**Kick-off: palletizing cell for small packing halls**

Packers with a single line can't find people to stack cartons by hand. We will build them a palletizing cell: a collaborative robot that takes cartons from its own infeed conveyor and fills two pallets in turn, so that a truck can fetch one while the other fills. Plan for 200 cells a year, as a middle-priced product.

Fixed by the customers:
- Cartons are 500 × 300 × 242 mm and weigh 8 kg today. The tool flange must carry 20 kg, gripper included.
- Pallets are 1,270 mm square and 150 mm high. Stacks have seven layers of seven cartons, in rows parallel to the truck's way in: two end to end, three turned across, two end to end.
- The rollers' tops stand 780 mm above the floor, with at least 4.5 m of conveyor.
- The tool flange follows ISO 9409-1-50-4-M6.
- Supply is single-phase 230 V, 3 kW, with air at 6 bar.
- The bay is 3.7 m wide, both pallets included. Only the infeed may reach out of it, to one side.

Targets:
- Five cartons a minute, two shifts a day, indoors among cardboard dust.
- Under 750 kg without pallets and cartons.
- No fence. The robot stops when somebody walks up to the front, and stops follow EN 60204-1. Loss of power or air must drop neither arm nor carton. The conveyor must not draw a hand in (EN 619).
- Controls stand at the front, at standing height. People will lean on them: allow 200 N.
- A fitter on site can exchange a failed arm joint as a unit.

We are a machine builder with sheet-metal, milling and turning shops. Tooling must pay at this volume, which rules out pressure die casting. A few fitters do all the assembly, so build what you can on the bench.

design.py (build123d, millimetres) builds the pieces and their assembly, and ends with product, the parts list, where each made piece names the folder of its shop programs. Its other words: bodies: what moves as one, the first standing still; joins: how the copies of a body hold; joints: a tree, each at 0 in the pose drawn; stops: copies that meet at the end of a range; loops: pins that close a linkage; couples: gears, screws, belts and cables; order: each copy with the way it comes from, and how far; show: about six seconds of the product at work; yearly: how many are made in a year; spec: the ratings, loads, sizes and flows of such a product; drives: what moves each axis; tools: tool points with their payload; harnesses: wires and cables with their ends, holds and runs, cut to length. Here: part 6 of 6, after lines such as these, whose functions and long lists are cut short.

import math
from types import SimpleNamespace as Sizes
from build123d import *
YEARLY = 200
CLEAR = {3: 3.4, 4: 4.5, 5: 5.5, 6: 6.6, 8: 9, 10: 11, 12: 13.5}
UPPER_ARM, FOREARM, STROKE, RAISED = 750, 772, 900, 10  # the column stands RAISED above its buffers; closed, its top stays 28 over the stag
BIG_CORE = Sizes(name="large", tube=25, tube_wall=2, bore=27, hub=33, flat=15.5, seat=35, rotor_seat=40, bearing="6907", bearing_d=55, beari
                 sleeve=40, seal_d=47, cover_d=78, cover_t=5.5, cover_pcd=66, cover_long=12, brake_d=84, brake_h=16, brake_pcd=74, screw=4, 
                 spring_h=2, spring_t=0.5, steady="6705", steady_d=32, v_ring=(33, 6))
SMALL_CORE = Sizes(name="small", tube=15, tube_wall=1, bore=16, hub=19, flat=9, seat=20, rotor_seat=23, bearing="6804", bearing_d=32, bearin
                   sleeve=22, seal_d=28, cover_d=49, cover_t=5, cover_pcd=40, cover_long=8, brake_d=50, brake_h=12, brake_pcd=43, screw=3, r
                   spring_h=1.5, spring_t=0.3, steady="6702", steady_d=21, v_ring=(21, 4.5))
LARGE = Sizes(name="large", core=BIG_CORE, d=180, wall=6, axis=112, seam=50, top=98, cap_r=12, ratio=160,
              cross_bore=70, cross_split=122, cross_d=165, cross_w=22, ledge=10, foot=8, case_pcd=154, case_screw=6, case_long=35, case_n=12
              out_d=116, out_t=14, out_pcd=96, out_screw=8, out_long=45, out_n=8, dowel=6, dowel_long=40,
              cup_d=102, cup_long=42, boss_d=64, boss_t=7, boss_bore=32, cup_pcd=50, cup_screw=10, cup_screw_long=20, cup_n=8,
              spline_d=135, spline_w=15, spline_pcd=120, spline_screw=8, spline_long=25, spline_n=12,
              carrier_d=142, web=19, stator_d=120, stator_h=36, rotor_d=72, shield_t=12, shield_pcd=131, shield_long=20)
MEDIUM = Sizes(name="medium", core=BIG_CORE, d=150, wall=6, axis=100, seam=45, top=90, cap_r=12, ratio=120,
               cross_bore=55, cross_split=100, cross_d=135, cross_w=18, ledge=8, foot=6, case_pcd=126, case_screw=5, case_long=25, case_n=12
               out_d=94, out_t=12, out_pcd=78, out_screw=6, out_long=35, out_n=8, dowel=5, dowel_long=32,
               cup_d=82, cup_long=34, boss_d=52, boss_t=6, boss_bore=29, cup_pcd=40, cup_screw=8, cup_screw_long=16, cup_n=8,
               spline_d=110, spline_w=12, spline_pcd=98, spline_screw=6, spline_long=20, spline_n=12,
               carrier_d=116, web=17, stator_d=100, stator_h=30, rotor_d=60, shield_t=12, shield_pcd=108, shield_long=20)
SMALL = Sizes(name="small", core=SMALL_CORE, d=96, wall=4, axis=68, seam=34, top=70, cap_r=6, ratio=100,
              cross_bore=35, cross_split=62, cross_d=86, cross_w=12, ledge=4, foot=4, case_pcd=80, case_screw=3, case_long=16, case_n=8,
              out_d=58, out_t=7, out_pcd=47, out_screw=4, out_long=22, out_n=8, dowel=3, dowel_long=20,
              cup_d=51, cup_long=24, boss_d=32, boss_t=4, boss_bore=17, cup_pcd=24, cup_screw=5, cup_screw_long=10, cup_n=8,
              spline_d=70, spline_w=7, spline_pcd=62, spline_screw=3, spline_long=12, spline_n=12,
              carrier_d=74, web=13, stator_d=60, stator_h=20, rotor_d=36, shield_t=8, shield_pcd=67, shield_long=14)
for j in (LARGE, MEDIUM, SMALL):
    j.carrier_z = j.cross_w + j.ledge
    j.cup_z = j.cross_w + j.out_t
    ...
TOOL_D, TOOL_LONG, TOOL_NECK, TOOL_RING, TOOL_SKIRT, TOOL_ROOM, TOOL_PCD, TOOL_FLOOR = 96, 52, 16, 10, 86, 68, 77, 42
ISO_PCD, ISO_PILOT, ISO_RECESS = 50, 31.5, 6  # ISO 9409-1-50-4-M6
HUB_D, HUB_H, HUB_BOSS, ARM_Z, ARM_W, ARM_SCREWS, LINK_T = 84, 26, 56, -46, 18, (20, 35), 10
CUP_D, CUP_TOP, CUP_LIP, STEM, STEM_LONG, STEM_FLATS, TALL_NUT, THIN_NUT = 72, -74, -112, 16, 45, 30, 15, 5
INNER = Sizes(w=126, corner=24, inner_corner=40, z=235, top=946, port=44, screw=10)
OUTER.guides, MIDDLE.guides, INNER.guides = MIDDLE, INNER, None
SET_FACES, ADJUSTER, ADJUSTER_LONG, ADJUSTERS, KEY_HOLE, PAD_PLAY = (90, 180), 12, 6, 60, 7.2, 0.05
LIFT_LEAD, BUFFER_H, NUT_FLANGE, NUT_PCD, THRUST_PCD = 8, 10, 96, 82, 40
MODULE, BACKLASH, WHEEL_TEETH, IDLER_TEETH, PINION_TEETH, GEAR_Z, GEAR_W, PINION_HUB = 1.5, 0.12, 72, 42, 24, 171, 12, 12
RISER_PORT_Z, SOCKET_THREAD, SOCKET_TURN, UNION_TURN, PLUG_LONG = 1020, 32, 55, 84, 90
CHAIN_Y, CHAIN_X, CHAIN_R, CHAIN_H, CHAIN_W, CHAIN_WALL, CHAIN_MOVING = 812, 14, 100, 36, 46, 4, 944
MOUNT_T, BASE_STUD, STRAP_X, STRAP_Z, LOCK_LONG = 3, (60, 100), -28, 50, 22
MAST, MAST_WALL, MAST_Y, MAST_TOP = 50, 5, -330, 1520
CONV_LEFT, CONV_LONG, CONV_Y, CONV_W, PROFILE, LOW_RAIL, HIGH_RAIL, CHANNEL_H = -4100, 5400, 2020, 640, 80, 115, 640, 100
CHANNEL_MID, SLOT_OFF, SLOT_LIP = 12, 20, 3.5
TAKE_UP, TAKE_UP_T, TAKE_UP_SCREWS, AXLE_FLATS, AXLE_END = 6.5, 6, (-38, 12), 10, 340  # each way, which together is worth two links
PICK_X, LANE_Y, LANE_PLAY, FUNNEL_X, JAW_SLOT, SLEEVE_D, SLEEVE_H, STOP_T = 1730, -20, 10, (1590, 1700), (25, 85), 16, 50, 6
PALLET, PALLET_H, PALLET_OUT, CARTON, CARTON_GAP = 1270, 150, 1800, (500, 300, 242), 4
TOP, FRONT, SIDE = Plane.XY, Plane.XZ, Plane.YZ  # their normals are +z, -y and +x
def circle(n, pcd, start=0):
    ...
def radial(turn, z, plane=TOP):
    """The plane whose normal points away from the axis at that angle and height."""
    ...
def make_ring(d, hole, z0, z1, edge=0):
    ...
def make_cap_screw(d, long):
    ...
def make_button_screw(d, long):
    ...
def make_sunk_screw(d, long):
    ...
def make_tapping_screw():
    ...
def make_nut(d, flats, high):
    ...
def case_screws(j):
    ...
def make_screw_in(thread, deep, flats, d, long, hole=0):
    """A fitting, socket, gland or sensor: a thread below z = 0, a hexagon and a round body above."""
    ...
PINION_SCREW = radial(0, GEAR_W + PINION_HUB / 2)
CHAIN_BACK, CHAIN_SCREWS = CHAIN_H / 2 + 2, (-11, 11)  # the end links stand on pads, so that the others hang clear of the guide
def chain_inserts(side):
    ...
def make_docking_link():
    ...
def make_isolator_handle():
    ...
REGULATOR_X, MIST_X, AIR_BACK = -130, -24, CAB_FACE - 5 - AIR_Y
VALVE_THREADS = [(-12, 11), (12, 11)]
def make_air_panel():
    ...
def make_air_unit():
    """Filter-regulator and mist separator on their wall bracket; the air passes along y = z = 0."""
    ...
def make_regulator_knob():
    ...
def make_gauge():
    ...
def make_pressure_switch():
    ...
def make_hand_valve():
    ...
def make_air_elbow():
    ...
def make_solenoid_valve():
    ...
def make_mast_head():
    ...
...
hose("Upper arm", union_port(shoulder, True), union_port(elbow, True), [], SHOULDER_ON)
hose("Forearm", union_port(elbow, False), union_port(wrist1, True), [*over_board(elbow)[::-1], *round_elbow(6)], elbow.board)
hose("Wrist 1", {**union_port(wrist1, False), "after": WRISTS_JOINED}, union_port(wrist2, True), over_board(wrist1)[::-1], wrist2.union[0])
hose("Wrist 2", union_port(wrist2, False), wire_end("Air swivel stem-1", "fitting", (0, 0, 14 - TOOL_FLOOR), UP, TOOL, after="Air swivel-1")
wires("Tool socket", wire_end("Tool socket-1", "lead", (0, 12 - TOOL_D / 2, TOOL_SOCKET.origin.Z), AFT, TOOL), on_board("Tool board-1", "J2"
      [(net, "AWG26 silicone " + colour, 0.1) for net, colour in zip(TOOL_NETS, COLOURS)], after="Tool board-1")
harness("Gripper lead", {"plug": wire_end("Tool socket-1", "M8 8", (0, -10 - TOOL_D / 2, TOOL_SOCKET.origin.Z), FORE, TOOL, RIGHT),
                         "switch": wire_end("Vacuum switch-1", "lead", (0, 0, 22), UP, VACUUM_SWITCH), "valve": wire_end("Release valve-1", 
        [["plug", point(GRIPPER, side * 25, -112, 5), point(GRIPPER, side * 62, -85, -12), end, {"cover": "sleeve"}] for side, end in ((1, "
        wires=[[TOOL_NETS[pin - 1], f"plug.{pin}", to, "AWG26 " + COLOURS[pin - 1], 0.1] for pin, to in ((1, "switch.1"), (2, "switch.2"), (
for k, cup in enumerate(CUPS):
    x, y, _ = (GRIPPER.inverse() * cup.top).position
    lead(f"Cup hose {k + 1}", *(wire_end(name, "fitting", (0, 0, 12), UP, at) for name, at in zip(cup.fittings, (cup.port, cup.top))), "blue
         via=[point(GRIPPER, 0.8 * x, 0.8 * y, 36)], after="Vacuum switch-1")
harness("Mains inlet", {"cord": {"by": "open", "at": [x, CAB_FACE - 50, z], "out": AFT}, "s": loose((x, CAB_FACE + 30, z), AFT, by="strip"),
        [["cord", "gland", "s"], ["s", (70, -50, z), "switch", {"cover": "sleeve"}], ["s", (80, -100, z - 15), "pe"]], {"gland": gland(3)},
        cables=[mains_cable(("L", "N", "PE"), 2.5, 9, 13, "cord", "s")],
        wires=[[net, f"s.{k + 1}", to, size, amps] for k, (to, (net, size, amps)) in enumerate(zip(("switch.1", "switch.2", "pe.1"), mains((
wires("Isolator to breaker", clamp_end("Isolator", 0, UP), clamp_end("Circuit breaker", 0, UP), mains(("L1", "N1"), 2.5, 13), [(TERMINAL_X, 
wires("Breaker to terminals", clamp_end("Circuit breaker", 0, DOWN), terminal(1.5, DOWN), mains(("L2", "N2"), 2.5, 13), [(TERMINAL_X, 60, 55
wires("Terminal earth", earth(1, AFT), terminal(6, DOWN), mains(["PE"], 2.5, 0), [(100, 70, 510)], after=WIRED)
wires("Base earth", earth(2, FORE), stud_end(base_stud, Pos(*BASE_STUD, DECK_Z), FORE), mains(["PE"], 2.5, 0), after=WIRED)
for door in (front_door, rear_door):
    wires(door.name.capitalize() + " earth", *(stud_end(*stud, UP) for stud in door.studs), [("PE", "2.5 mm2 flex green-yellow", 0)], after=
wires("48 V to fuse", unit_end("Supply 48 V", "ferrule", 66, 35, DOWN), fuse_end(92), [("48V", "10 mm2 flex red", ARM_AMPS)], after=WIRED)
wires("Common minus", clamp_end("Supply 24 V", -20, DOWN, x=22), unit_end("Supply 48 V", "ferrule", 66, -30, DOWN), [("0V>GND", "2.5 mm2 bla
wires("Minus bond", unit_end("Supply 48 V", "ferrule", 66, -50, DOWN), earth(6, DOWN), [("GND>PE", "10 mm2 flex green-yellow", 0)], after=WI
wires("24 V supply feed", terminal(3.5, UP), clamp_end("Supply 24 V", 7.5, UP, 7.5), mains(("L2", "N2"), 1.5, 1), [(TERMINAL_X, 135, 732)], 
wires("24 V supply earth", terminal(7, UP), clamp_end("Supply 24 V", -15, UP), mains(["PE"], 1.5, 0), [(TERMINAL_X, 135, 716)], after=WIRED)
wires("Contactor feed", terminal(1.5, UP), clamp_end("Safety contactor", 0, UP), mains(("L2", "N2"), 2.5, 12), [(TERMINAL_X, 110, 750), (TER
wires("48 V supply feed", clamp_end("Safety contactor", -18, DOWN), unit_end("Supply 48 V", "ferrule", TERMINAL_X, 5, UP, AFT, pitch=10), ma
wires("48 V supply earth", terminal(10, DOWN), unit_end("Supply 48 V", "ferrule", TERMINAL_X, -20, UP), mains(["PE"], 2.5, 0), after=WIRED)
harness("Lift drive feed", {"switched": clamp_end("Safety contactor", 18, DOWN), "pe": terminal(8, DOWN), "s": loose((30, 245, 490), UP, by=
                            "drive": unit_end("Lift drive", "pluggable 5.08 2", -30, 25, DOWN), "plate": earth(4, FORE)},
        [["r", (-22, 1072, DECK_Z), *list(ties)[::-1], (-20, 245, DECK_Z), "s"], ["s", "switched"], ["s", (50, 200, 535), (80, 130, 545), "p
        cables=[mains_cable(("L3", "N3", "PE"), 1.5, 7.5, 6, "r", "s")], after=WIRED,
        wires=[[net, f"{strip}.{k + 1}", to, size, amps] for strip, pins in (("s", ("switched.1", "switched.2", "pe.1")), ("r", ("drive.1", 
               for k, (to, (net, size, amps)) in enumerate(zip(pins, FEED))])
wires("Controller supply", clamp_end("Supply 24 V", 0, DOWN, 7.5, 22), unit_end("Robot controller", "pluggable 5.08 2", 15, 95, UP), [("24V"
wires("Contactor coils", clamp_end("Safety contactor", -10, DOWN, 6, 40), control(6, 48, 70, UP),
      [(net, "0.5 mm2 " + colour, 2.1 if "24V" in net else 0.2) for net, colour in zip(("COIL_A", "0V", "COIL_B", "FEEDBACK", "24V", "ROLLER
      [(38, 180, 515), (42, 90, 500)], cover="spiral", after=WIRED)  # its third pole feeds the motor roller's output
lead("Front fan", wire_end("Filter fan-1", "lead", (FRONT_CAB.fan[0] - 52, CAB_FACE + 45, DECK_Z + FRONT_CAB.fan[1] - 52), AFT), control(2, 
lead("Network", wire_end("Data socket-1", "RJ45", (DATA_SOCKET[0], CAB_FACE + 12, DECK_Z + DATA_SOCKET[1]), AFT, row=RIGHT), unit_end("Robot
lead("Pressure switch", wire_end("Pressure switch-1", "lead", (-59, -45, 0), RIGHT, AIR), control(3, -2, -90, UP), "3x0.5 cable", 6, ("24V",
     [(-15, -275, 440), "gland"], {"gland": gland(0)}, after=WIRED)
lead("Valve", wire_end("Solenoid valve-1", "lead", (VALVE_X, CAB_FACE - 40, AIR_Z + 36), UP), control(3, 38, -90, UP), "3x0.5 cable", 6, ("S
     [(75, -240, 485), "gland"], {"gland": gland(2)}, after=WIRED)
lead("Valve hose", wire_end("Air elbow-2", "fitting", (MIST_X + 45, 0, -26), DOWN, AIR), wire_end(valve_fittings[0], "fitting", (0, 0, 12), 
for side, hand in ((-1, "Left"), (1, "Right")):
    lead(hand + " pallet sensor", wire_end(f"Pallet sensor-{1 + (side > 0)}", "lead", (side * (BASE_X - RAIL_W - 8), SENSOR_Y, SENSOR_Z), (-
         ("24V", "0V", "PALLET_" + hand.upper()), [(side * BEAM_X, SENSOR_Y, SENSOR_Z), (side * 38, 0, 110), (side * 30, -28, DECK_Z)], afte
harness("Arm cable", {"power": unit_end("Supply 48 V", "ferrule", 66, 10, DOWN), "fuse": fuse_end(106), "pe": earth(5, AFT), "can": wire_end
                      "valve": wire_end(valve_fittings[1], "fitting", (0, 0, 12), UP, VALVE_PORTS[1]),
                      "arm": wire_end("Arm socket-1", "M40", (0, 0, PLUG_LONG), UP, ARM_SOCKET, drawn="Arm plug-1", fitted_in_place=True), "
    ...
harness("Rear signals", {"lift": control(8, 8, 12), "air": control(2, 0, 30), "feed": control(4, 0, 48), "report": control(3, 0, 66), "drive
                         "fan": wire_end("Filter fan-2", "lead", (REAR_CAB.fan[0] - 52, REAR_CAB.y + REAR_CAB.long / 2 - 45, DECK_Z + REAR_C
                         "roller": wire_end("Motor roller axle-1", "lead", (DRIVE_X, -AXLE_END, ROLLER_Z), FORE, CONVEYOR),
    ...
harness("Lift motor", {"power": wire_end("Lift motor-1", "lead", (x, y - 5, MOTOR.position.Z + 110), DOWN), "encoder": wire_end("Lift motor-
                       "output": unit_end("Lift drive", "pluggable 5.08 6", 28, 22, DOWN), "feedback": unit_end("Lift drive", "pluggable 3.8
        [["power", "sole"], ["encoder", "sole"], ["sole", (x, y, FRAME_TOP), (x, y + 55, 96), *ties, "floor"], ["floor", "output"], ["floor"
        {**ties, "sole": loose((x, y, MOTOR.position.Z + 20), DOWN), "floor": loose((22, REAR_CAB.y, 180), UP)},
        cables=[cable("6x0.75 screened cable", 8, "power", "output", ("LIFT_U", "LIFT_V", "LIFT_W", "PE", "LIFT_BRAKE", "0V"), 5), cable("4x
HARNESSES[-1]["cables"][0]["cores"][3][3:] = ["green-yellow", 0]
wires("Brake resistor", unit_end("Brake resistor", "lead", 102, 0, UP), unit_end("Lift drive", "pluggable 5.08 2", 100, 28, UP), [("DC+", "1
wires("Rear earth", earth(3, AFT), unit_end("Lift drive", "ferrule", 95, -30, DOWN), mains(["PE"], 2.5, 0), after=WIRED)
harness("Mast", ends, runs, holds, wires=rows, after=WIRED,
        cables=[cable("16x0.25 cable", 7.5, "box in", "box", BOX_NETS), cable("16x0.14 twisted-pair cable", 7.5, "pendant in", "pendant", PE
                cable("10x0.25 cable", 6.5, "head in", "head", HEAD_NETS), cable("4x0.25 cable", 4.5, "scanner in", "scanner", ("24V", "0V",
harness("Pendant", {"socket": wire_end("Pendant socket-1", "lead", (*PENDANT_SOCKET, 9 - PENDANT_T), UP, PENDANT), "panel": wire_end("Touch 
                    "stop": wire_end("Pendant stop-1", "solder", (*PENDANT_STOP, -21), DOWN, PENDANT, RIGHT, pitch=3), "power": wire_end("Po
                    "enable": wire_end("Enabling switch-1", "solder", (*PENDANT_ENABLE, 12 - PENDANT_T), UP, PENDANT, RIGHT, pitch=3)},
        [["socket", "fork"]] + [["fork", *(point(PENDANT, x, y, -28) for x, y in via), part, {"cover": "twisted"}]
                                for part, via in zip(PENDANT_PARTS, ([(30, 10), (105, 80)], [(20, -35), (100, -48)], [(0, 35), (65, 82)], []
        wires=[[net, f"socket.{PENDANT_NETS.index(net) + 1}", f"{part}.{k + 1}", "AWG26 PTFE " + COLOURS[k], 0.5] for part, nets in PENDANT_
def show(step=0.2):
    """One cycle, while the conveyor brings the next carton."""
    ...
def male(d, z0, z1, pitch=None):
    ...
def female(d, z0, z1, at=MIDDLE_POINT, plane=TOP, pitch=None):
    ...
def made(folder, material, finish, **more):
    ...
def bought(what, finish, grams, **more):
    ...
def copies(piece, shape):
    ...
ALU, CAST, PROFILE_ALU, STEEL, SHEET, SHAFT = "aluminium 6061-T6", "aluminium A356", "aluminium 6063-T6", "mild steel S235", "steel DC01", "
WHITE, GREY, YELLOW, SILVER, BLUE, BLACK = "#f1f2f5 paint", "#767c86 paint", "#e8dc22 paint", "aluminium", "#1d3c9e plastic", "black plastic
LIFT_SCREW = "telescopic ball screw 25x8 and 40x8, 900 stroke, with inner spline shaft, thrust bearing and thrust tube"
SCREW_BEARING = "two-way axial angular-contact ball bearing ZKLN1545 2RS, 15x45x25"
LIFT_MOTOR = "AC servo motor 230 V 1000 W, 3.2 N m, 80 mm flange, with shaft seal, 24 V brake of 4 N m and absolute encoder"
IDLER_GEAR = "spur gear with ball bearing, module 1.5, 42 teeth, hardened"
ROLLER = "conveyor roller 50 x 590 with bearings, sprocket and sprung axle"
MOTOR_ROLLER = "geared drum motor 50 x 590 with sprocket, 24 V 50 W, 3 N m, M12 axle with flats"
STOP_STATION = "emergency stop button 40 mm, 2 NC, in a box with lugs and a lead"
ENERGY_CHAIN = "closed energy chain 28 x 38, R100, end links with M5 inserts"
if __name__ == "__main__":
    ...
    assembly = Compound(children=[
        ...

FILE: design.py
        *copies("Mast head", make_mast_head()),  # Mast head
        *copies("Air panel", make_air_panel()),  # Air panel
        *copies("Button screw M4x10", make_button_screw(4, 10)),  # Button screw M4x10
        *copies("Air unit", make_air_unit()),  # Air unit
        *copies("Regulator knob", make_regulator_knob()),  # Regulator knob
        *copies("Button screw M4x8", make_button_screw(4, 8)),  # Button screw M4x8
        *copies("Pressure gauge", make_gauge()),  # Pressure gauge
        *copies("Pressure switch", make_pressure_switch()),  # Pressure switch
        *copies("Hand valve", make_hand_valve()),  # Hand valve
        *copies("Air elbow", make_air_elbow()),  # Air elbow
        *copies("Solenoid valve", make_solenoid_valve()),  # Solenoid valve
        *copies("Screw M4x50", make_cap_screw(4, 50)),  # Screw M4x50
        *copies("Grommet", make_grommet(22, MAST_WALL, 3)),  # Grommet
        *copies("Dome lamp", make_dome_lamp()),  # Dome lamp
        *copies("Pressure display", make_pressure_display()),  # Pressure display
        *copies("Cable hook", make_cable_hook()),  # Cable hook
        *copies("Lead gland", make_screw_in(20, 6, 27, 26, 26, 7.5)),  # Lead gland
        *copies("Scanner guard", make_scanner_guard()),  # Scanner guard
        *copies("Scanner cradle", make_scanner_cradle()),  # Scanner cradle
        *copies("Safety scanner", make_scanner()),  # Safety scanner
        *copies("Button box", make_button_box()),  # Button box
        *copies("Blue button", make_push_button()),  # Blue button
        *copies("Black button", make_push_button()),  # Black button
        *copies("White button", make_push_button()),  # White button
        *copies("Green button", make_push_button()),  # Green button
        *copies("Stop legend plate", make_ring(50, 22.4, 0, 1)),  # Stop legend plate
        *copies("Emergency stop", make_stop_button(42, 42)),  # Emergency stop
        *copies("Button box plate", make_box_plate()),  # Button box plate
        *copies("Cradle arm", make_cradle_arm()),  # Cradle arm
        *copies("Cradle tray", make_cradle_tray()),  # Cradle tray
        *copies("Pendant front", make_pendant_front()),  # Pendant front
        *copies("Touch panel", make_touch_panel()),  # Touch panel
        *copies("Pendant legend plate", make_ring(34, 22.4, 0, 1)),  # Pendant legend plate
        *copies("Pendant stop", make_stop_button(30, 22)),  # Pendant stop
        *copies("Power button", make_push_button(25, 6, 22)),  # Power button
        *copies("Pendant back", make_pendant_back()),  # Pendant back
        *copies("Pendant socket", make_screw_in(16, 9, 19, 12, 13)),  # Pendant socket
        *copies("Ring nut M16", make_nut(16, 19, 3)),  # Ring nut M16
        *copies("Enabling switch", make_screw_in(16, 12, 20, 18, 12)),  # Enabling switch
        *copies("Tapping screw", make_tapping_screw()),  # Tapping screw
        *copies("Isolator handle", make_isolator_handle()),  # Isolator handle
        *copies("Conveyor lower rail", make_conveyor_rail(False)),  # Conveyor lower rail
        *copies("Conveyor tie", make_conveyor_strut(CONV_W - 2 * PROFILE)),  # Conveyor tie
        *copies("Conveyor leg", make_conveyor_strut(HIGH_RAIL - LOW_RAIL - PROFILE)),  # Conveyor leg
        *copies("Castor", make_castor()),  # Castor
        *copies("Conveyor upper rail", make_conveyor_rail(True)),  # Conveyor upper rail
        *copies("Screw M12x110", make_cap_screw(12, 110)),  # Screw M12x110
        *copies("Side channel", make_side_channel(False)),  # Side channel
        *copies("Sensor bracket", make_sensor_bracket()),  # Sensor bracket
        *copies("Screw M8x20", make_cap_screw(8, 20)),  # Screw M8x20
        *copies("Carton sensor", make_screw_in(18, 40, 24, 17, 8)),  # Carton sensor
        *copies("Motor roller axle", make_roller_axle(True)),  # Motor roller axle
        *copies("Motor roller", make_roller()),  # Motor roller
        *copies("Roller axle", make_roller_axle(False)),  # Roller axle
        *copies("Roller", make_roller()),  # Roller
        *copies("Conveyor chain", make_conveyor_chain()),  # Conveyor chain
        *copies("Drive channel", make_side_channel(True)),  # Drive channel
        *copies("Wear strip", make_wear_strip()),  # Wear strip
        *copies("Sunk screw M3x6", make_sunk_screw(3, 6)),  # Sunk screw M3x6
        *copies("Nip guard", make_nip_guard()),  # Nip guard
        *copies("Slot nut", make_slot_nut()),  # Slot nut
        *copies("Line stop box", make_line_stop_box()),  # Line stop box
        *copies("Line stop button", make_stop_button(42, 42)),  # Line stop button
        *copies("Take-up plate", make_take_up_plate()),  # Take-up plate
        *copies("Axle nut", make_nut(12, 18, 10.8)),  # Axle nut
        *copies("Chain hood", make_chain_hood()),  # Chain hood
        *copies("Hood clamp", make_hood_clamp()),  # Hood clamp
        *copies("End cover", make_end_cover()),  # End cover
        *copies("Screw M12x20", make_cap_screw(12, 20)),  # Screw M12x20
        *copies("Stop sleeve", make_ring(SLEEVE_D, CLEAR[6], 0, SLEEVE_H)),  # Stop sleeve
        *copies("Carton stop", make_carton_stop()),  # Carton stop
        *copies("Lane jaw", make_lane_jaw()),  # Lane jaw
        *copies("Washer M6", make_ring(12, 6.4, 0, 1.6)),  # Washer M6
        *copies("Screw M6x65", make_cap_screw(6, 65)),  # Screw M6x65
        *copies("Tie mount", make_tie_mount()),  # Tie mount
        *copies("Docking link", make_docking_link()),  # Docking link
        *copies("Screw M8x12", make_cap_screw(8, 12)),  # Screw M8x12
        *copies("Pallet", make_pallet()),  # Pallet
        *copies("Carton", make_carton(CARTON)),  # Carton
    ])

product = {
    "name": "Dual-pallet cobot palletizing cell",
    "yearly": YEARLY,
    "pieces": {
        "Centre plate": made("centre_plate", STEEL, GREY),
        "Centre beam": made("centre_beam", STEEL, GREY),
        "Tie bar": made("tie_bar", STEEL, GREY),
        "Cross member": made("cross_member", STEEL, GREY),
        "Deck ledge": made("deck_ledge", STEEL, GREY),
        "Left rail": made("left_rail", STEEL, GREY),
        "Guide strip": made("guide_strip", STEEL, GREY),
        "Right rail": made("right_rail", STEEL, GREY),
        "End plate": made("end_plate", STEEL, GREY),
        "Foot lug": made("foot_lug", STEEL, GREY),
        "Chain guide": made("chain_guide", SHEET, GREY),
        "Earth stud": bought("weld-on earth stud M5 with contact collar", "copper", 2.5, material=STEEL, threads=[male(5, 2, 10)]),
        "Foot plate": made("foot_plate", STEEL, GREY),
        "Screw M6x20": {"bought": "ISO4762 M6x20"},
        "Levelling foot": bought("levelling foot 84 mm, M20", "zinc steel", 900, threads=[male(20, 40, 127)]),
        "Foot nut": {"bought": "ISO4032 M20"},
        "Pallet sensor": bought("photoelectric sensor M18, 24 V", BLACK, 50, threads=[male(18, 0, -40, 1)]),
        "Deck cover": made("deck_cover", SHEET, GREY),
        "Button screw M5x10": {"bought": "ISO7380 M5x10"},
        "Floor bracket": made("floor_bracket", STEEL, GREY),
        "Screw M8x18": {"bought": "ISO4762 M8x18"},
        "Column sole": made("column_sole", ALU, SILVER),
        "Screw support": bought(SCREW_BEARING, "steel", 140),
        "Screw support ring": bought(SCREW_BEARING, "steel", 70),
        "Screw M5x20": {"bought": "ISO4762 M5x20"},
        "Buffer": bought("rubber buffer 25 x 10, M6, 70 Shore A", "black rubber", 14, threads=[male(6, 0, -10)]),
        "Dowel 12x30": {"bought": "ISO2338 12x30"},
        "Inner stage": made("inner_stage", PROFILE_ALU, "#9a9da3 anodised aluminium"),
        "Pad shim": made("pad_shim", "stainless steel 304", "steel"),
        "Pad plate": made("pad_plate", "stainless steel 304", "steel"),
        "Pad adjuster": bought("hollow lock screw M12 x 1 x 6, with locking patch", "blackened steel", 3.5, threads=[male(ADJUSTER, 0, -ADJUSTER_LONG, 1)]),
        "Grease nipple": bought("flush grease nipple DIN 3405, to drive in, 6 mm", "zinc steel", 1),
        "Slide pad": made("slide_pad", "acetal (POM)", BLACK),
        "Middle stage": made("middle_stage", PROFILE_ALU, "#9a9da3 anodised aluminium"),
        "Outer stage": made("outer_stage", PROFILE_ALU, "#9a9da3 anodised aluminium"),
        "Middle ball nut": bought(LIFT_SCREW, "steel", 1150),
        "Lower screw": bought(LIFT_SCREW, "steel", 1550, threads=[male(12, GEAR_Z, GEAR_Z - 7, 1)]),
        "Upper screw": bought(LIFT_SCREW, "steel", 3900),
        "Inner ball nut": bought(LIFT_SCREW, "steel", 3400, threads=female(8, INNER.top, INNER.top - 20, circle(4, THRUST_PCD))),
        "Middle plate": made("middle_plate", STEEL, "zinc steel"),
        "Screw M6x25": {"bought": "ISO4762 M6x25"},
        "Screw M10x50": {"bought": "ISO4762 M10x50"},
        "Outer wiper": made("outer_wiper", "rubber NBR", "black rubber"),
        "Outer rim": made("outer_rim", STEEL, "blackened steel"),
        "Middle wiper": made("middle_wiper", "rubber NBR", "black rubber"),
        "Middle rim": made("middle_rim", STEEL, "blackened steel"),
        "Sunk screw M4x12": {"bought": "ISO10642 M4x12"},
        "Screw gear": bought("spur gear, module 1.5, 72 teeth, hardened", "blackened steel", 850),
        "Thin nut M12": {"bought": "ISO4035 M12x1"},
        "Idler ring": bought(IDLER_GEAR, "steel", 28),
        "Idler gear": bought(IDLER_GEAR, "blackened steel", 255),
        "Gear cover": made("gear_cover", STEEL, "zinc steel"),
        "Lift motor": bought(LIFT_MOTOR, "black paint", 2900),
        "Lift motor shaft": bought(LIFT_MOTOR, "steel", 700),
        "Motor pinion": bought("spur gear with hub, module 1.5, 24 teeth, hardened", "blackened steel", 105, threads=female(5, 15, 8.5, plane=PINION_SCREW)),
        "Set screw M5x6": {"bought": "ISO4026 M5x6"},
        "Screw M5x18": {"bought": "ISO4762 M5x18"},
        "Button screw M6x16": {"bought": "ISO7380 M6x16"},
        "Column top": made("column_top", ALU, SILVER),
        "Screw M10x30": {"bought": "ISO4762 M10x30"},
        "Screw M8x35": {"bought": "ISO4762 M8x35"},
        "Riser lower flange": made("riser_lower_flange", STEEL, "zinc steel"),
        "Riser tube": made("riser_tube", STEEL, "zinc steel"),
        "Riser upper flange": made("riser_upper_flange", STEEL, "zinc steel"),
        "Arm socket": bought("panel socket M40, 2 poles of 70 A, earth and 4 signal poles", "chrome", 190, threads=[male(SOCKET_THREAD, 0, -10, 1.5), male(40, 4, 20, 1.5)]),
        "Conduit holder": bought("conduit holder NW23 with sleeve", BLACK, 90),
        "Button screw M5x12": {"bought": "ISO7380 M5x12"},
        "Chain fixed end": bought(ENERGY_CHAIN, BLACK, 55, material="PA6", threads=female(5, -CHAIN_BACK, CHAIN_WALL - CHAIN_H / 2, chain_inserts(-1))),
        "Button screw M5x8": {"bought": "ISO7380 M5x8"},
        "Chain link": bought(ENERGY_CHAIN, BLACK, 40, material="PA6"),
        "Chain end": bought(ENERGY_CHAIN, BLACK, 55, material="PA6", threads=female(5, -CHAIN_BACK, CHAIN_WALL - CHAIN_H / 2, chain_inserts(1))),
        "Chain bracket": made("chain_bracket", STEEL, GREY),
        "Arm plug": bought("cable plug M40, 2 poles of 70 A, earth and 4 signal poles, with a four-hole gland", "chrome", 380, threads=female(40, 6, 20, pitch=1.5)),
        "Dowel 8x24": {"bought": "ISO2338 8x24"},
        "Arm foot": made("arm_foot", ALU, SILVER),
        "Foot ring": made("foot_ring", "silicone", "#f1f2f5 plastic"),
        "Screw M10x35": {"bought": "ISO4762 M10x35"},
        "Dowel 6x40": {"bought": "ISO2338 6x40"},
        "Cross bearing inner large": bought("crossed roller bearing 70x165x22, sealed, with mounting holes", "steel", 1100),
        "Cross bearing outer large": bought("crossed roller bearing 70x165x22, sealed, with mounting holes", "steel", 1500, threads=female(LARGE.case_screw, LARGE.cross_w, 0, case_screws(LARGE))),
        "Output flange large": made("output_flange_large", SHAFT, "steel"),
        "Screw M8x45": {"bought": "ISO4762 M8x45"},
        "Cable tube large": made("cable_tube_large", "stainless steel 304", "steel"),
        "Flexspline large": bought("strain wave reducer, component set size 40, 160:1", "steel", 230),
        "Screw M10x20": {"bought": "ISO4762 M10x20"},
        "V-ring large": bought("V-ring seal for a 25 mm shaft, NBR", "black rubber", 2, material="rubber NBR"),
        "Seam ring base": made("seam_ring_base", "silicone", BLUE),
        "Base housing": made("base_housing", CAST, WHITE),
        "Stator carrier large": made("stator_carrier_large", ALU, SILVER),
        "Seal sleeve large": made("seal_sleeve_large", SHAFT, "steel"),
        "Seal cover large": made("seal_cover_large", ALU, SILVER),
        "Lip seal large": bought("shaft seal 40x47x4 NBR", "black rubber", 6, material="rubber NBR"),
        "Bearing 6907 outer": bought("deep groove ball bearing 6907 2Z, 35x55x10", "steel", 48),
        "Bearing 6907 inner": bought("deep groove ball bearing 6907 2Z, 35x55x10", "steel", 27),
        "Stator large": bought("frameless servo motor 120 mm, 48 V 1500 W, 4.8 N m", "copper", 2100),
        "Rotor shaft large": made("rotor_shaft_large", SHAFT, "steel"),
        "Rotor large": bought("frameless servo motor 120 mm, 48 V 1500 W, 4.8 N m", "blackened steel", 620),
        "Wave spring large": bought("wave spring washer for bearing 6907", "blackened steel", 2, material="spring steel", flexible=True),
        "End shield large": made("end_shield_large", ALU, SILVER),
        "Screw M4x20": {"bought": "ISO4762 M4x20"},
        "Wave generator large": bought("strain wave reducer, component set size 40, 160:1", "steel", 700),
        "Circular spline large": bought("strain wave reducer, component set size 40, 160:1", "blackened steel", 660),
        "Screw M8x25": {"bought": "ISO4762 M8x25"},
        "Brake large": bought("spring-applied holding brake 48 V, 5 N m", "zinc steel", 560),
        "Brake disc large": bought("spring-applied holding brake 48 V, 5 N m", "blackened steel", 70),
        "Rotor encoder ring large": bought("magnetic encoder ring, bore 33", "blackened steel", 14),
        "Encoder reader large": bought("dual encoder read head 5 V, 84 mm, in an aluminium carrier with a bearing seat", SILVER, 55),
        "Screw M4x35": {"bought": "ISO4762 M4x35"},
        "Screw M6x35": {"bought": "ISO4762 M6x35"},
        "Bearing 6705 outer": bought("thin-section ball bearing 6705 2Z, 25x32x4", "steel", 4),
        "Bearing 6705 inner": bought("thin-section ball bearing 6705 2Z, 25x32x4", "steel", 3),
        "Cable clip large": made("cable_clip_large", "acetal (POM)", BLACK),
        "Swivel elbow": bought("rotary push-in elbow union 4 mm, ball bearing, M3 stud", "chrome", 4.5, threads=[male(3, 0, -3.5)]),
        "Swivel elbow stem": bought("rotary push-in elbow union 4 mm, ball bearing, M3 stud", "chrome", 2),
        "Output encoder ring large": bought("absolute magnetic encoder ring, bore 25", "blackened steel", 16, threads=female(2.5, BIG_CORE.ring_d / 2, BIG_CORE.tube / 2, plane=radial(0, 2))),
        "Set screw M2.5x6": {"bought": "ISO4026 M2.5x6"},
        "Standoff M4x30": bought("hexagon spacer M4 x 30, male and female", "brass", 8, threads=[male(4, 0, -6)] + female(4, 30, 22)),
        "Drive board large": made("drive_board_large", "FR4", "#1f6b3a plastic"),
        "Standoff M4x15": bought("hexagon spacer M4 x 15, male and female", "brass", 4, threads=[male(4, 0, -6)] + female(4, 15, 7)),
        "Output hub large": made("output_hub_large", ALU, SILVER),
        "Seam ring large": made("seam_ring_large", "silicone", BLUE),
        "Shoulder housing": made("shoulder_housing", CAST, WHITE),
        "Hose elbow": bought("push-in elbow union 4 mm, M3 stud", "chrome", 3, threads=[male(3, 0, -3.5)]),
        "Hose guide large": made("hose_guide_large", "ABS", BLACK),
        "Forearm elbow": made("forearm_elbow", CAST, WHITE),
        "Dowel 5x32": {"bought": "ISO2338 5x32"},
        "Cross bearing inner medium": bought("crossed roller bearing 55x135x18, sealed, with mounting holes", "steel", 640),
        "Cross bearing outer medium": bought("crossed roller bearing 55x135x18, sealed, with mounting holes", "steel", 800, threads=female(MEDIUM.case_screw, MEDIUM.cross_w, 0, case_screws(MEDIUM))),
        "Output flange medium": made("output_flange_medium", SHAFT, "steel"),
        "Cable tube medium": made("cable_tube_medium", "stainless steel 304", "steel"),
        "Flexspline medium": bought("strain wave reducer, component set size 32, 120:1", "steel", 120),
        "Screw M8x16": {"bought": "ISO4762 M8x16"},
        "Seam ring medium": made("seam_ring_medium", "silicone", BLUE),
        "Elbow housing": made("elbow_housing", CAST, WHITE),
        "Stator carrier medium": made("stator_carrier_medium", ALU, SILVER),
        "Stator medium": bought("frameless servo motor 100 mm, 48 V 950 W, 3 N m", "copper", 1150),
        "Rotor shaft medium": made("rotor_shaft_medium", SHAFT, "steel"),
        "Rotor medium": bought("frameless servo motor 100 mm, 48 V 950 W, 3 N m", "blackened steel", 330),
        "End shield medium": made("end_shield_medium", ALU, SILVER),
        "Wave generator medium": bought("strain wave reducer, component set size 32, 120:1", "steel", 360),
        "Circular spline medium": bought("strain wave reducer, component set size 32, 120:1", "blackened steel", 360),
        "Brake medium": bought("spring-applied holding brake 48 V, 3.5 N m", "zinc steel", 560),
        "Brake disc medium": bought("spring-applied holding brake 48 V, 3.5 N m", "blackened steel", 70),
        "Screw M5x25": {"bought": "ISO4762 M5x25"},
        "Cable clip medium": made("cable_clip_medium", "acetal (POM)", BLACK),
        "Tool neck": made("tool_neck", ALU, SILVER),
        "Dowel 3x20": {"bought": "ISO2338 3x20"},
        "Cross bearing inner small": bought("crossed roller bearing 35x86x12, sealed, with mounting holes", "steel", 160),
        "Cross bearing outer small": bought("crossed roller bearing 35x86x12, sealed, with mounting holes", "steel", 240, threads=female(SMALL.case_screw, SMALL.cross_w, 0, case_screws(SMALL))),
        "Output flange small": made("output_flange_small", SHAFT, "steel"),
        "Screw M4x22": {"bought": "ISO4762 M4x22"},
        "Cable tube small": made("cable_tube_small", "stainless steel 304", "steel"),
        "Flexspline small": bought("strain wave reducer, component set size 20, 100:1", "steel", 40),
        "Screw M5x10": {"bought": "ISO4762 M5x10"},
        "V-ring small": bought("V-ring seal for a 15 mm shaft, NBR", "black rubber", 0.7, material="rubber NBR"),
        "Seam ring small": made("seam_ring_small", "silicone", BLUE),
        "Wrist 2 housing": made("wrist_2_housing", CAST, WHITE),
        "Stator carrier small": made("stator_carrier_small", ALU, SILVER),
        "Seal sleeve small": made("seal_sleeve_small", SHAFT, "steel"),
        "Seal cover small": made("seal_cover_small", ALU, SILVER),
        "Sunk screw M3x8": {"bought": "ISO10642 M3x8"},
        "Lip seal small": bought("shaft seal 22x28x4 NBR", "black rubber", 2, material="rubber NBR"),
        "Bearing 6804 outer": bought("deep groove ball bearing 6804 2Z, 20x32x7", "steel", 11),
        "Bearing 6804 inner": bought("deep groove ball bearing 6804 2Z, 20x32x7", "steel", 7),
        "Stator small": bought("frameless servo motor 60 mm, 48 V 290 W, 0.8 N m", "copper", 260),
        "Rotor shaft small": made("rotor_shaft_small", SHAFT, "steel"),
        "Rotor small": bought("frameless servo motor 60 mm, 48 V 290 W, 0.8 N m", "blackened steel", 75),
        "Wave spring small": bought("wave spring washer for bearing 6804", "blackened steel", 0.4, material="spring steel", flexible=True),
        "End shield small": made("end_shield_small", ALU, SILVER),
        "Screw M3x14": {"bought": "ISO4762 M3x14"},
        "Wave generator small": bought("strain wave reducer, component set size 20, 100:1", "steel", 80),
        "Circular spline small": bought("strain wave reducer, component set size 20, 100:1", "blackened steel", 90),
        "Screw M3x12": {"bought": "ISO4762 M3x12"},
        "Brake small": bought("spring-applied holding brake 48 V, 1 N m", "zinc steel", 130),

        "Brake disc small": bought("spring-applied holding brake 48 V, 1 N m", "blackened steel", 18),
        "Rotor encoder ring small": bought("magnetic encoder ring, bore 19", "blackened steel", 5),
        "Encoder reader small": bought("dual encoder read head 5 V, 50 mm, in an aluminium carrier with a bearing seat", SILVER, 18),
        "Screw M3x25": {"bought": "ISO4762 M3x25"},
        "Screw M3x16": {"bought": "ISO4762 M3x16"},
        "Bearing 6702 outer": bought("thin-section ball bearing 6702 2Z, 15x21x4", "steel", 2),
        "Bearing 6702 inner": bought("thin-section ball bearing 6702 2Z, 15x21x4", "steel", 1.5),
        "Cable clip small": made("cable_clip_small", "acetal (POM)", BLACK),
        "Output encoder ring small": bought("absolute magnetic encoder ring, bore 15", "blackened steel", 6, threads=female(2.5, SMALL_CORE.ring_d / 2, SMALL_CORE.tube / 2, plane=radial(0, 2))),
        "Standoff M3x25": bought("hexagon spacer M3 x 25, male and female", "brass", 4, threads=[male(3, 0, -6)] + female(3, 25, 17)),
        "Drive board small": made("drive_board_small", "FR4", "#1f6b3a plastic"),
        "Hose guide small": made("hose_guide_small", "ABS", BLACK),
        "Standoff M3x15": bought("hexagon spacer M3 x 15, male and female", "brass", 2, threads=[male(3, 0, -6)] + female(3, 15, 7)),
        "Output hub small": made("output_hub_small", ALU, SILVER),
        "Wrist 1 housing": made("wrist_1_housing", CAST, WHITE),
        "Upper arm tube": made("upper_arm_tube", ALU, SILVER),
        "Tube end shoulder": made("tube_end_shoulder", ALU, SILVER),
        "Tube end elbow": made("tube_end_elbow", ALU, SILVER),
        "Dowel 4x8": {"bought": "ISO2338 4x8"},
        "Sunk screw M6x16": {"bought": "ISO10642 M6x16"},
        "Band shoulder": made("band_shoulder", "silicone", BLUE),
        "Band base": made("band_shoulder", "silicone", "#f1f2f5 plastic"),
        "Sunk screw M5x12": {"bought": "ISO10642 M5x12"},
        "Band elbow": made("band_elbow", "silicone", BLUE),
        "Forearm tube": made("forearm_tube", ALU, SILVER),
        "Tube end forearm": made("tube_end_forearm", ALU, SILVER),
        "Cable spider": made("cable_spider", "ABS", BLACK),
        "Tube end wrist": made("tube_end_wrist", ALU, SILVER),
        "Band forearm": made("band_forearm", "silicone", BLUE),
        "Sunk screw M4x10": {"bought": "ISO10642 M4x10"},
        "Band wrist": made("band_wrist", "silicone", BLUE),
        "Band wrist 2": made("band_wrist_2", "silicone", "#f1f2f5 plastic"),
        "Tool flange": made("tool_flange", ALU, SILVER),
        "Air swivel": bought("rotary push-in fitting M5, 4 mm, ball bearing", "chrome", 2.5, threads=[male(5, 0, -4)]),
        "Air swivel stem": bought("rotary push-in fitting M5, 4 mm, ball bearing", "chrome", 2),
        "Standoff M3x9": bought("hexagon spacer M3 x 9, male and female", "brass", 1, threads=[male(3, 0, -6)] + female(3, 9, 1)),
        "Tool socket": bought("panel socket M8, 8 poles", "chrome", 9, threads=[male(8, 0, -12, 1)]),
        "Tool board": made("tool_board", "FR4", "#1f6b3a plastic"),
        "Screw M3x6": {"bought": "ISO4762 M3x6"},
        "Light ring": made("light_ring", "acrylic", "#4fe8b8 plastic"),
        "Screw M4x30": {"bought": "ISO4762 M4x30"},
        "Air union": bought("bulkhead push-in union 6 to 4 mm", "chrome", 18, threads=[male(12, 0, -12, 1)]),
        "Cap gasket large": made("cap_gasket_large", "foam", "#8d9096 plastic"),
        "Cap large": made("cap_large", "PC-ABS", "#f1f2f5 plastic"),
        "Sealing washer M4": bought("nylon sealing washer M4", "#f1f2f5 plastic", 0.02, material="PA6"),
        "Screw M4x8": {"bought": "ISO4762 M4x8"},
        "Cap gasket medium": made("cap_gasket_medium", "foam", "#8d9096 plastic"),
        "Cap medium": made("cap_medium", "PC-ABS", "#f1f2f5 plastic"),
        "Cap gasket small": made("cap_gasket_small", "foam", "#8d9096 plastic"),
        "Cap small": made("cap_small", "PC-ABS", "#f1f2f5 plastic"),
        "Sealing washer M3": bought("nylon sealing washer M3", "#f1f2f5 plastic", 0.02, material="PA6"),
        "Screw M3x8": {"bought": "ISO4762 M3x8"},
        "Dowel 6x12": {"bought": "ISO2338 6x12"},
        "Gripper hub": made("gripper_hub", ALU, "#1c1c1e anodised aluminium"),
        "Ejector": bought("two-stage vacuum ejector cartridge 14 mm with non-return valve, O-rings and flange, 4 bar, 60 l/min", BLACK, 8),
        "Hub O-ring": {"bought": "ORING 15x2"},
        "Gripper arm": made("gripper_arm", ALU, "#d9cc45 anodised aluminium"),
        "Gripper link": made("gripper_link", ALU, "#d9cc45 anodised aluminium"),
        "Cup stem": made("cup_stem", ALU, SILVER, threads=[male(STEM, 7, STEM_LONG, 1), male(10, -2, -8, 1)]),
        "Stem lock nut": made("stem_lock_nut", ALU, "#c8283a anodised aluminium", threads=female(STEM, 0, THIN_NUT, pitch=1)),
        "Bellows cup": bought("bellows suction cup 72 mm, polyurethane, with M10 x 1 insert", "#27a23c plastic", 38, threads=female(10, 38, 28, pitch=1)),
        "Stem nut": made("stem_nut", ALU, "#c8283a anodised aluminium", threads=female(STEM, 0, TALL_NUT, pitch=1)),
        "Push-in fitting 6": bought("push-in fitting M5, 6 mm", "chrome", 5, threads=[male(5, 0, -4)]),
        "Vacuum switch": bought("vacuum switch M5, 24 V", "chrome", 12, threads=[male(5, 0, -4)]),
        "Release valve": bought("miniature vent valve M5, normally closed, 24 V 1 W", "chrome", 16, threads=[male(5, 0, -4)]),
        "Front cabinet shell": made("front_cabinet_shell", SHEET, GREY),
        "Front door": made("front_door", SHEET, GREY),
        "Clinch nut M4": {"bought": "CLINCH M4"},
        "Front mounting plate": made("front_mounting_plate", SHEET, GREY),
        "Clinch nut M5": {"bought": "CLINCH M5"},
        "Earth nut": {"bought": "ISO7040 M5"},
        "Front cabinet floor": made("front_cabinet_floor", SHEET, GREY),
        "Front cabinet roof": made("front_cabinet_roof", SHEET, GREY),
        "Lock lug": made("lock_lug", STEEL, GREY),
        "Hinge pin half": bought("weld-on lift-off hinge 12 x 72", GREY, 35, material=STEEL),
        "Hinge socket half": bought("weld-on lift-off hinge 12 x 72", GREY, 30, material=STEEL),
        "Filter fan": bought("filter fan 150 mm, 24 V 5 W", "#d4d6d8 plastic", 420),
        "Button screw M6x12": {"bought": "ISO7380 M6x12"},
        "Floor grommet": bought("grommet for a 90 mm hole", "black rubber", 12, material="rubber"),
        "Door lock": bought("quarter-turn lock M22 with detent", "#dfe2e6 paint", 45, threads=[male(22, 0, -LOCK_LONG, 1.5)]),
        "Lock spindle": bought("quarter-turn lock M22 with detent", "chrome", 25, threads=female(5, -LOCK_LONG - 3, 7 - LOCK_LONG)),
        "Ring nut M22": bought("ring nut M22 x 1.5", BLACK, 2, threads=female(22, 0, 6, pitch=1.5)),
        "Lock cam": bought("lock cam 24 mm, for an 8 mm square", "zinc steel", 12),
        "Rear cabinet shell": made("rear_cabinet_shell", SHEET, GREY),
        "Rear door": made("rear_door", SHEET, GREY),
        "Rear mounting plate": made("rear_mounting_plate", SHEET, GREY),
        "Rear cabinet floor": made("rear_cabinet_floor", SHEET, GREY),
        "Rear cabinet roof": made("rear_cabinet_roof", SHEET, GREY),
        "Outlet filter": bought("outlet filter 150 mm", "#d4d6d8 plastic", 130),
        "Cabinet handle": bought("bridge handle 120 mm, M6", BLACK, 70, threads=female(6, 0, 12, circle(2, 120, 90))),
        "DIN rail": bought("DIN rail 35 x 7.5", "zinc steel", 130),
        "Isolator": bought("load switch 230 V 25 A, 2 poles, with door shaft", "#55585c plastic", 220),
        "Circuit breaker": bought("circuit breaker 230 V C16, 2 poles", "#e4e4e0 plastic", 230),
        "Terminal blocks": bought("terminal blocks 4 mm2, 4 ways, with two bridge shafts", "#9a9da0 plastic", 40),
        "Terminal bridge": bought("insulated plug-in bridge 32 A, from the first way to the third", "#c8283a plastic", 2),
        "Earth blocks": bought("PE terminal blocks 4 mm2, 6 ways, each with an earthing foot on the rail", "#a9c23a plastic", 85),
        "Supply 24 V": bought("power supply 230 V to 24 V 240 W", SILVER, 1000),
        "Safety contactor": bought("two-channel safety contactor 25 A, 3 poles, 24 V coils", "#e8c21a plastic", 700),
        "Supply 48 V": bought("power supply 230 V to 48 V 3000 W with brake chopper", SILVER, 4000),
        "Robot controller": bought("robot controller 24 V 40 W with safety inputs, 24 in, 24 out", "#3a3d42 paint", 2800),
        "Lift drive": bought("servo drive 230 V 1000 W", BLACK, 1500),
        "Brake resistor": bought("brake resistor 50 ohm", SILVER, 400),
        "Arm fuse": bought("fuse holder with a 40 A 58 V time-lag fuse, for 10 mm2", BLACK, 60),
        "Earth lock washer": bought("serrated lock washer DIN 6798 M5", "zinc steel", 0.3),
        "Cable gland": bought("cable gland M20, 6 to 12 mm", BLACK, 14, threads=[male(20, 0, -9, 1.5)]),
        "Gland nut M20": bought("gland lock nut M20 x 1.5", BLACK, 3, threads=female(20, 0, 5, pitch=1.5)),
        "Plugged gland": bought("cable gland M20 with sealing plug", BLACK, 15, threads=[male(20, 0, -9, 1.5)]),
        "Mains gland": bought("cable gland M20, 7 to 13 mm", BLACK, 14, threads=[male(20, 0, -9, 1.5)]),
        "Data socket": bought("panel socket RJ45, 22 mm, with dust cap", "#c5c8cc plastic", 20, threads=[male(22, 0, -12, 1.5)]),
        "Isolator plate": bought("door coupling handle for load switch", "#e8c21a plastic", 40, threads=[male(22, 0, -12, 1.5)]),
        "Cable bobbin": bought("mushroom knob 36 mm, M5 stud", "#8d9096 plastic", 12, threads=[male(5, 0, -6)]),
        "Door knob": bought("knob 28 mm, M6", BLACK, 15, threads=female(6, 0, 12)),
        "Mast": made("mast", STEEL, GREY),
        "Mast plate": made("mast_plate", STEEL, GREY),
        "Mast shoe": made("mast_shoe", STEEL, GREY),
        "Mast head": made("mast_head", SHEET, GREY),
        "Air panel": made("air_panel", STEEL, GREY),
        "Button screw M4x10": {"bought": "ISO7380 M4x10"},
        "Air unit": bought("filter-regulator and mist separator G1/4, 10 bar", "#b4b7a0 paint", 820, threads=female(12, REGULATOR_X - 27, REGULATOR_X - 15, plane=SIDE, pitch=1.25) + female(12, MIST_X + 27, MIST_X + 15, plane=SIDE, pitch=1.25)
                           + female(10, 27, 15, [(REGULATOR_X, 0)], FRONT, 1) + female(10, 18, 8, [(-75, 0)], FRONT, 1)),
        "Regulator knob": bought("filter-regulator and mist separator G1/4, 10 bar", BLACK, 40),
        "Button screw M4x8": {"bought": "ISO7380 M4x8"},
        "Pressure gauge": bought("pressure gauge 36 mm, 10 bar", "#ececf2 plastic", 35, threads=[male(10, 0, -8, 1)]),
        "Pressure switch": bought("digital pressure switch 24 V", "#ecebe4 plastic", 45, threads=[male(10, 0, -8, 1)]),
        "Hand valve": bought("hand slide valve", "#2f6fd0 paint", 60, threads=[male(12, 0, -9, 1.25)] + female(12, 46, 36, pitch=1.25)),
        "Air elbow": bought("push-in elbow 6 mm", "#f0f0f0 plastic", 20, threads=[male(12, 0, -8, 1.25)]),
        "Solenoid valve": bought("bistable solenoid valve 24 V 2 W", "#b4b7a0 paint", 260, threads=female(5, 42, 34, VALVE_THREADS, FRONT)),
        "Screw M4x50": {"bought": "ISO4762 M4x50"},
        "Grommet": bought("grommet for a 22 mm hole", "black rubber", 2, material="rubber"),
        "Dome lamp": bought("LED dome lamp 52 mm, 24 V 2 W", "#fafafa plastic", 60, threads=[male(22, 0, -12, 1.5)]),
        "Pressure display": bought("panel pressure display 24 V", "#e6e4dc plastic", 30),
        "Cable hook": made("cable_hook", SHEET, GREY),
        "Lead gland": bought("cable gland M20, 6 to 12 mm, short thread", BLACK, 14, threads=[male(20, 0, -6, 1.5)]),
        "Scanner guard": made("scanner_guard", STEEL, YELLOW),
        "Scanner cradle": made("scanner_cradle", SHEET, YELLOW),
        "Safety scanner": bought("safety laser scanner 24 V 5 W", "#2a2a2d plastic", 800, threads=[t for side in (-1, 1) for t in female(5, 50 * side, 40 * side, [(-28, 22), (22, 22)], SIDE)]),
        "Button box": made("button_box", "ABS", "#dcdcd8 plastic"),
        "Blue button": bought("push button 22 mm, 24 V, blue", "#2f66c8 plastic", 30, threads=[male(22, 0, -12, 1.5)]),
        "Black button": bought("push button 22 mm, 24 V, black", "#34363a plastic", 30, threads=[male(22, 0, -12, 1.5)]),
        "White button": bought("push button 22 mm, 24 V, white", "#e8e8ee plastic", 30, threads=[male(22, 0, -12, 1.5)]),
        "Green button": bought("push button 22 mm, 24 V, green", "#19c832 plastic", 30, threads=[male(22, 0, -12, 1.5)]),
        "Stop legend plate": bought("emergency stop legend plate 50 mm", "#eee21e plastic", 2),
        "Emergency stop": bought("emergency stop button 40 mm, 2 NC", "#d8151d plastic", 55, threads=[male(22, 0, -12, 1.5)]),
        "Button box plate": made("button_box_plate", STEEL, GREY),
        "Cradle arm": made("cradle_arm", SHEET, GREY),
        "Cradle tray": made("cradle_tray", SHEET, GREY),
        "Pendant front": made("pendant_front", "PC-ABS", "#a9abb2 plastic"),
        "Touch panel": bought("open-frame touch display 12.1 inch, 24 V 10 W", "#f4f6fc plastic", 900),
        "Pendant legend plate": bought("emergency stop legend plate 34 mm", "#eee21e plastic", 1),
        "Pendant stop": bought("emergency stop button 30 mm, 2 NC", "#d8151d plastic", 25, threads=[male(22, 0, -12, 1.5)]),
        "Power button": bought("low push button 22 mm, 24 V", "#d8d9dc plastic", 15, threads=[male(22, 0, -12, 1.5)]),
        "Pendant back": made("pendant_back", "PC-ABS", "#8b8e95 plastic"),
        "Pendant socket": bought("panel socket M12, 17 poles, with leads", "chrome", 16, threads=[male(16, 0, -9, 1.5)]),
        "Ring nut M16": bought("lock nut M16 x 1.5", "chrome", 3, threads=female(16, 0, 3, pitch=1.5)),
        "Enabling switch": bought("three-position enabling switch 16 mm, 2 contacts", BLACK, 8, threads=[male(16, 0, -12, 1.5)]),
        "Tapping screw": {"bought": "TAPPING 3.5x13"},
        "Isolator handle": bought("door coupling handle for load switch", "#d4191f plastic", 35),
        "Conveyor lower rail": made("conveyor_lower_rail", PROFILE_ALU, SILVER),
        "Conveyor tie": made("conveyor_tie", PROFILE_ALU, SILVER),
        "Conveyor leg": made("conveyor_leg", PROFILE_ALU, SILVER),
        "Castor": bought("braked swivel castor 60 mm, M12 stem", BLACK, 600, threads=[male(12, 145, 180)]),
        "Conveyor upper rail": made("conveyor_upper_rail", PROFILE_ALU, SILVER),
        "Screw M12x110": {"bought": "ISO4762 M12x110"},
        "Side channel": made("side_channel", PROFILE_ALU, SILVER),
        "Sensor bracket": made("sensor_bracket", STEEL, "zinc steel"),
        "Screw M8x20": {"bought": "ISO4762 M8x20"},
        "Carton sensor": bought("photoelectric sensor M18, 24 V", BLACK, 50, threads=[male(18, 0, -40, 1)]),
        "Motor roller axle": bought(MOTOR_ROLLER, "steel", 1600, threads=[male(12, side * CONV_W / 2, side * AXLE_END) for side in (-1, 1)]),
        "Motor roller": bought(MOTOR_ROLLER, "zinc steel", 1000),
        "Roller axle": bought(ROLLER, "steel", 500),
        "Roller": bought(ROLLER, "zinc steel", 1000),
        "Conveyor chain": bought("roller chain 08B-1, 838 links", "blackened steel", 7300),
        "Drive channel": made("drive_channel", PROFILE_ALU, SILVER),
        "Wear strip": made("wear_strip", "PA6", BLACK),
        "Sunk screw M3x6": {"bought": "ISO10642 M3x6"},
        "Nip guard": made("nip_guard", SHEET, "black paint"),
        "Slot nut": bought("T-slot nut M8, for an 8 mm slot", "zinc steel", 13, threads=female(8, -SLOT_LIP, -SLOT_LIP - 6.5)),
        "Line stop box": bought(STOP_STATION, "#eee21e plastic", 130),
        "Line stop button": bought(STOP_STATION, "#d8151d plastic", 55),
        "Take-up plate": made("take_up_plate", STEEL, "zinc steel"),
        "Axle nut": {"bought": "ISO4032 M12"},
        "Chain hood": made("chain_hood", PROFILE_ALU, SILVER),
        "Hood clamp": made("hood_clamp", PROFILE_ALU, "#1c1c1e anodised aluminium"),
        "End cover": made("end_cover", SHEET, "zinc steel"),
        "Screw M12x20": {"bought": "ISO4762 M12x20"},
        "Stop sleeve": bought("spacer sleeve 16 x 50, for M6", "zinc steel", 65),
        "Carton stop": made("carton_stop", ALU, SILVER),
        "Lane jaw": made("lane_jaw", ALU, SILVER),
        "Washer M6": {"bought": "ISO7089 M6"},
        "Screw M6x65": {"bought": "ISO4762 M6x65"},
        "Tie mount": bought("self-adhesive cable tie mount 20 x 20", "#d4d6d8 plastic", 1),
        "Docking link": made("docking_link", STEEL, GREY),
        "Support cap": made("support_cap", ALU, SILVER),
        "Screw M8x12": {"bought": "ISO4762 M8x12"},
        "Pallet": bought("plastic pallet 1270 x 1270", "#3366bf plastic", 18000, material="HDPE", prop=True),
        "Carton": bought("filled carton 500 x 300 x 242", "#c8ad82 paint", 8000, prop=True),
    },
    "bodies": BODIES,
    "joins": JOINS,
    "joints": JOINTS + CHAIN_JOINTS,
    "loops": [CHAIN_LOOP],
    "couples": COUPLES,
    "drives": DRIVES,
    "tools": [{"on": "Tool flange-1", "at": point(GRIPPER), "payload_kg": 20}],
    "stops": [{"joint": "lift", "at": -RAISED, "between": ["Middle plate-1", "Buffer-1"]}, {"joint": "lift", "at": STROKE - RAISED, "between": ["Inner ball nut-1", "Upper screw-1"]}],

    "harnesses": HARNESSES,
    "order": ORDER,
    "show": show(),
    "spec": {"grams": 660000, "volts": 230, "watts": 3000,
             "mates": [["Tool flange-1", f"PCD {ISO_PCD}"]],
             "flows": [{"of": "air", "bar": 4, "in": point(TOOL, z=-TOOL_FLOOR), "out": point(GRIPPER, z=ARM_Z), "bore": 1.2}]},  # from the tool's swivel through the ejector's nozzle
}
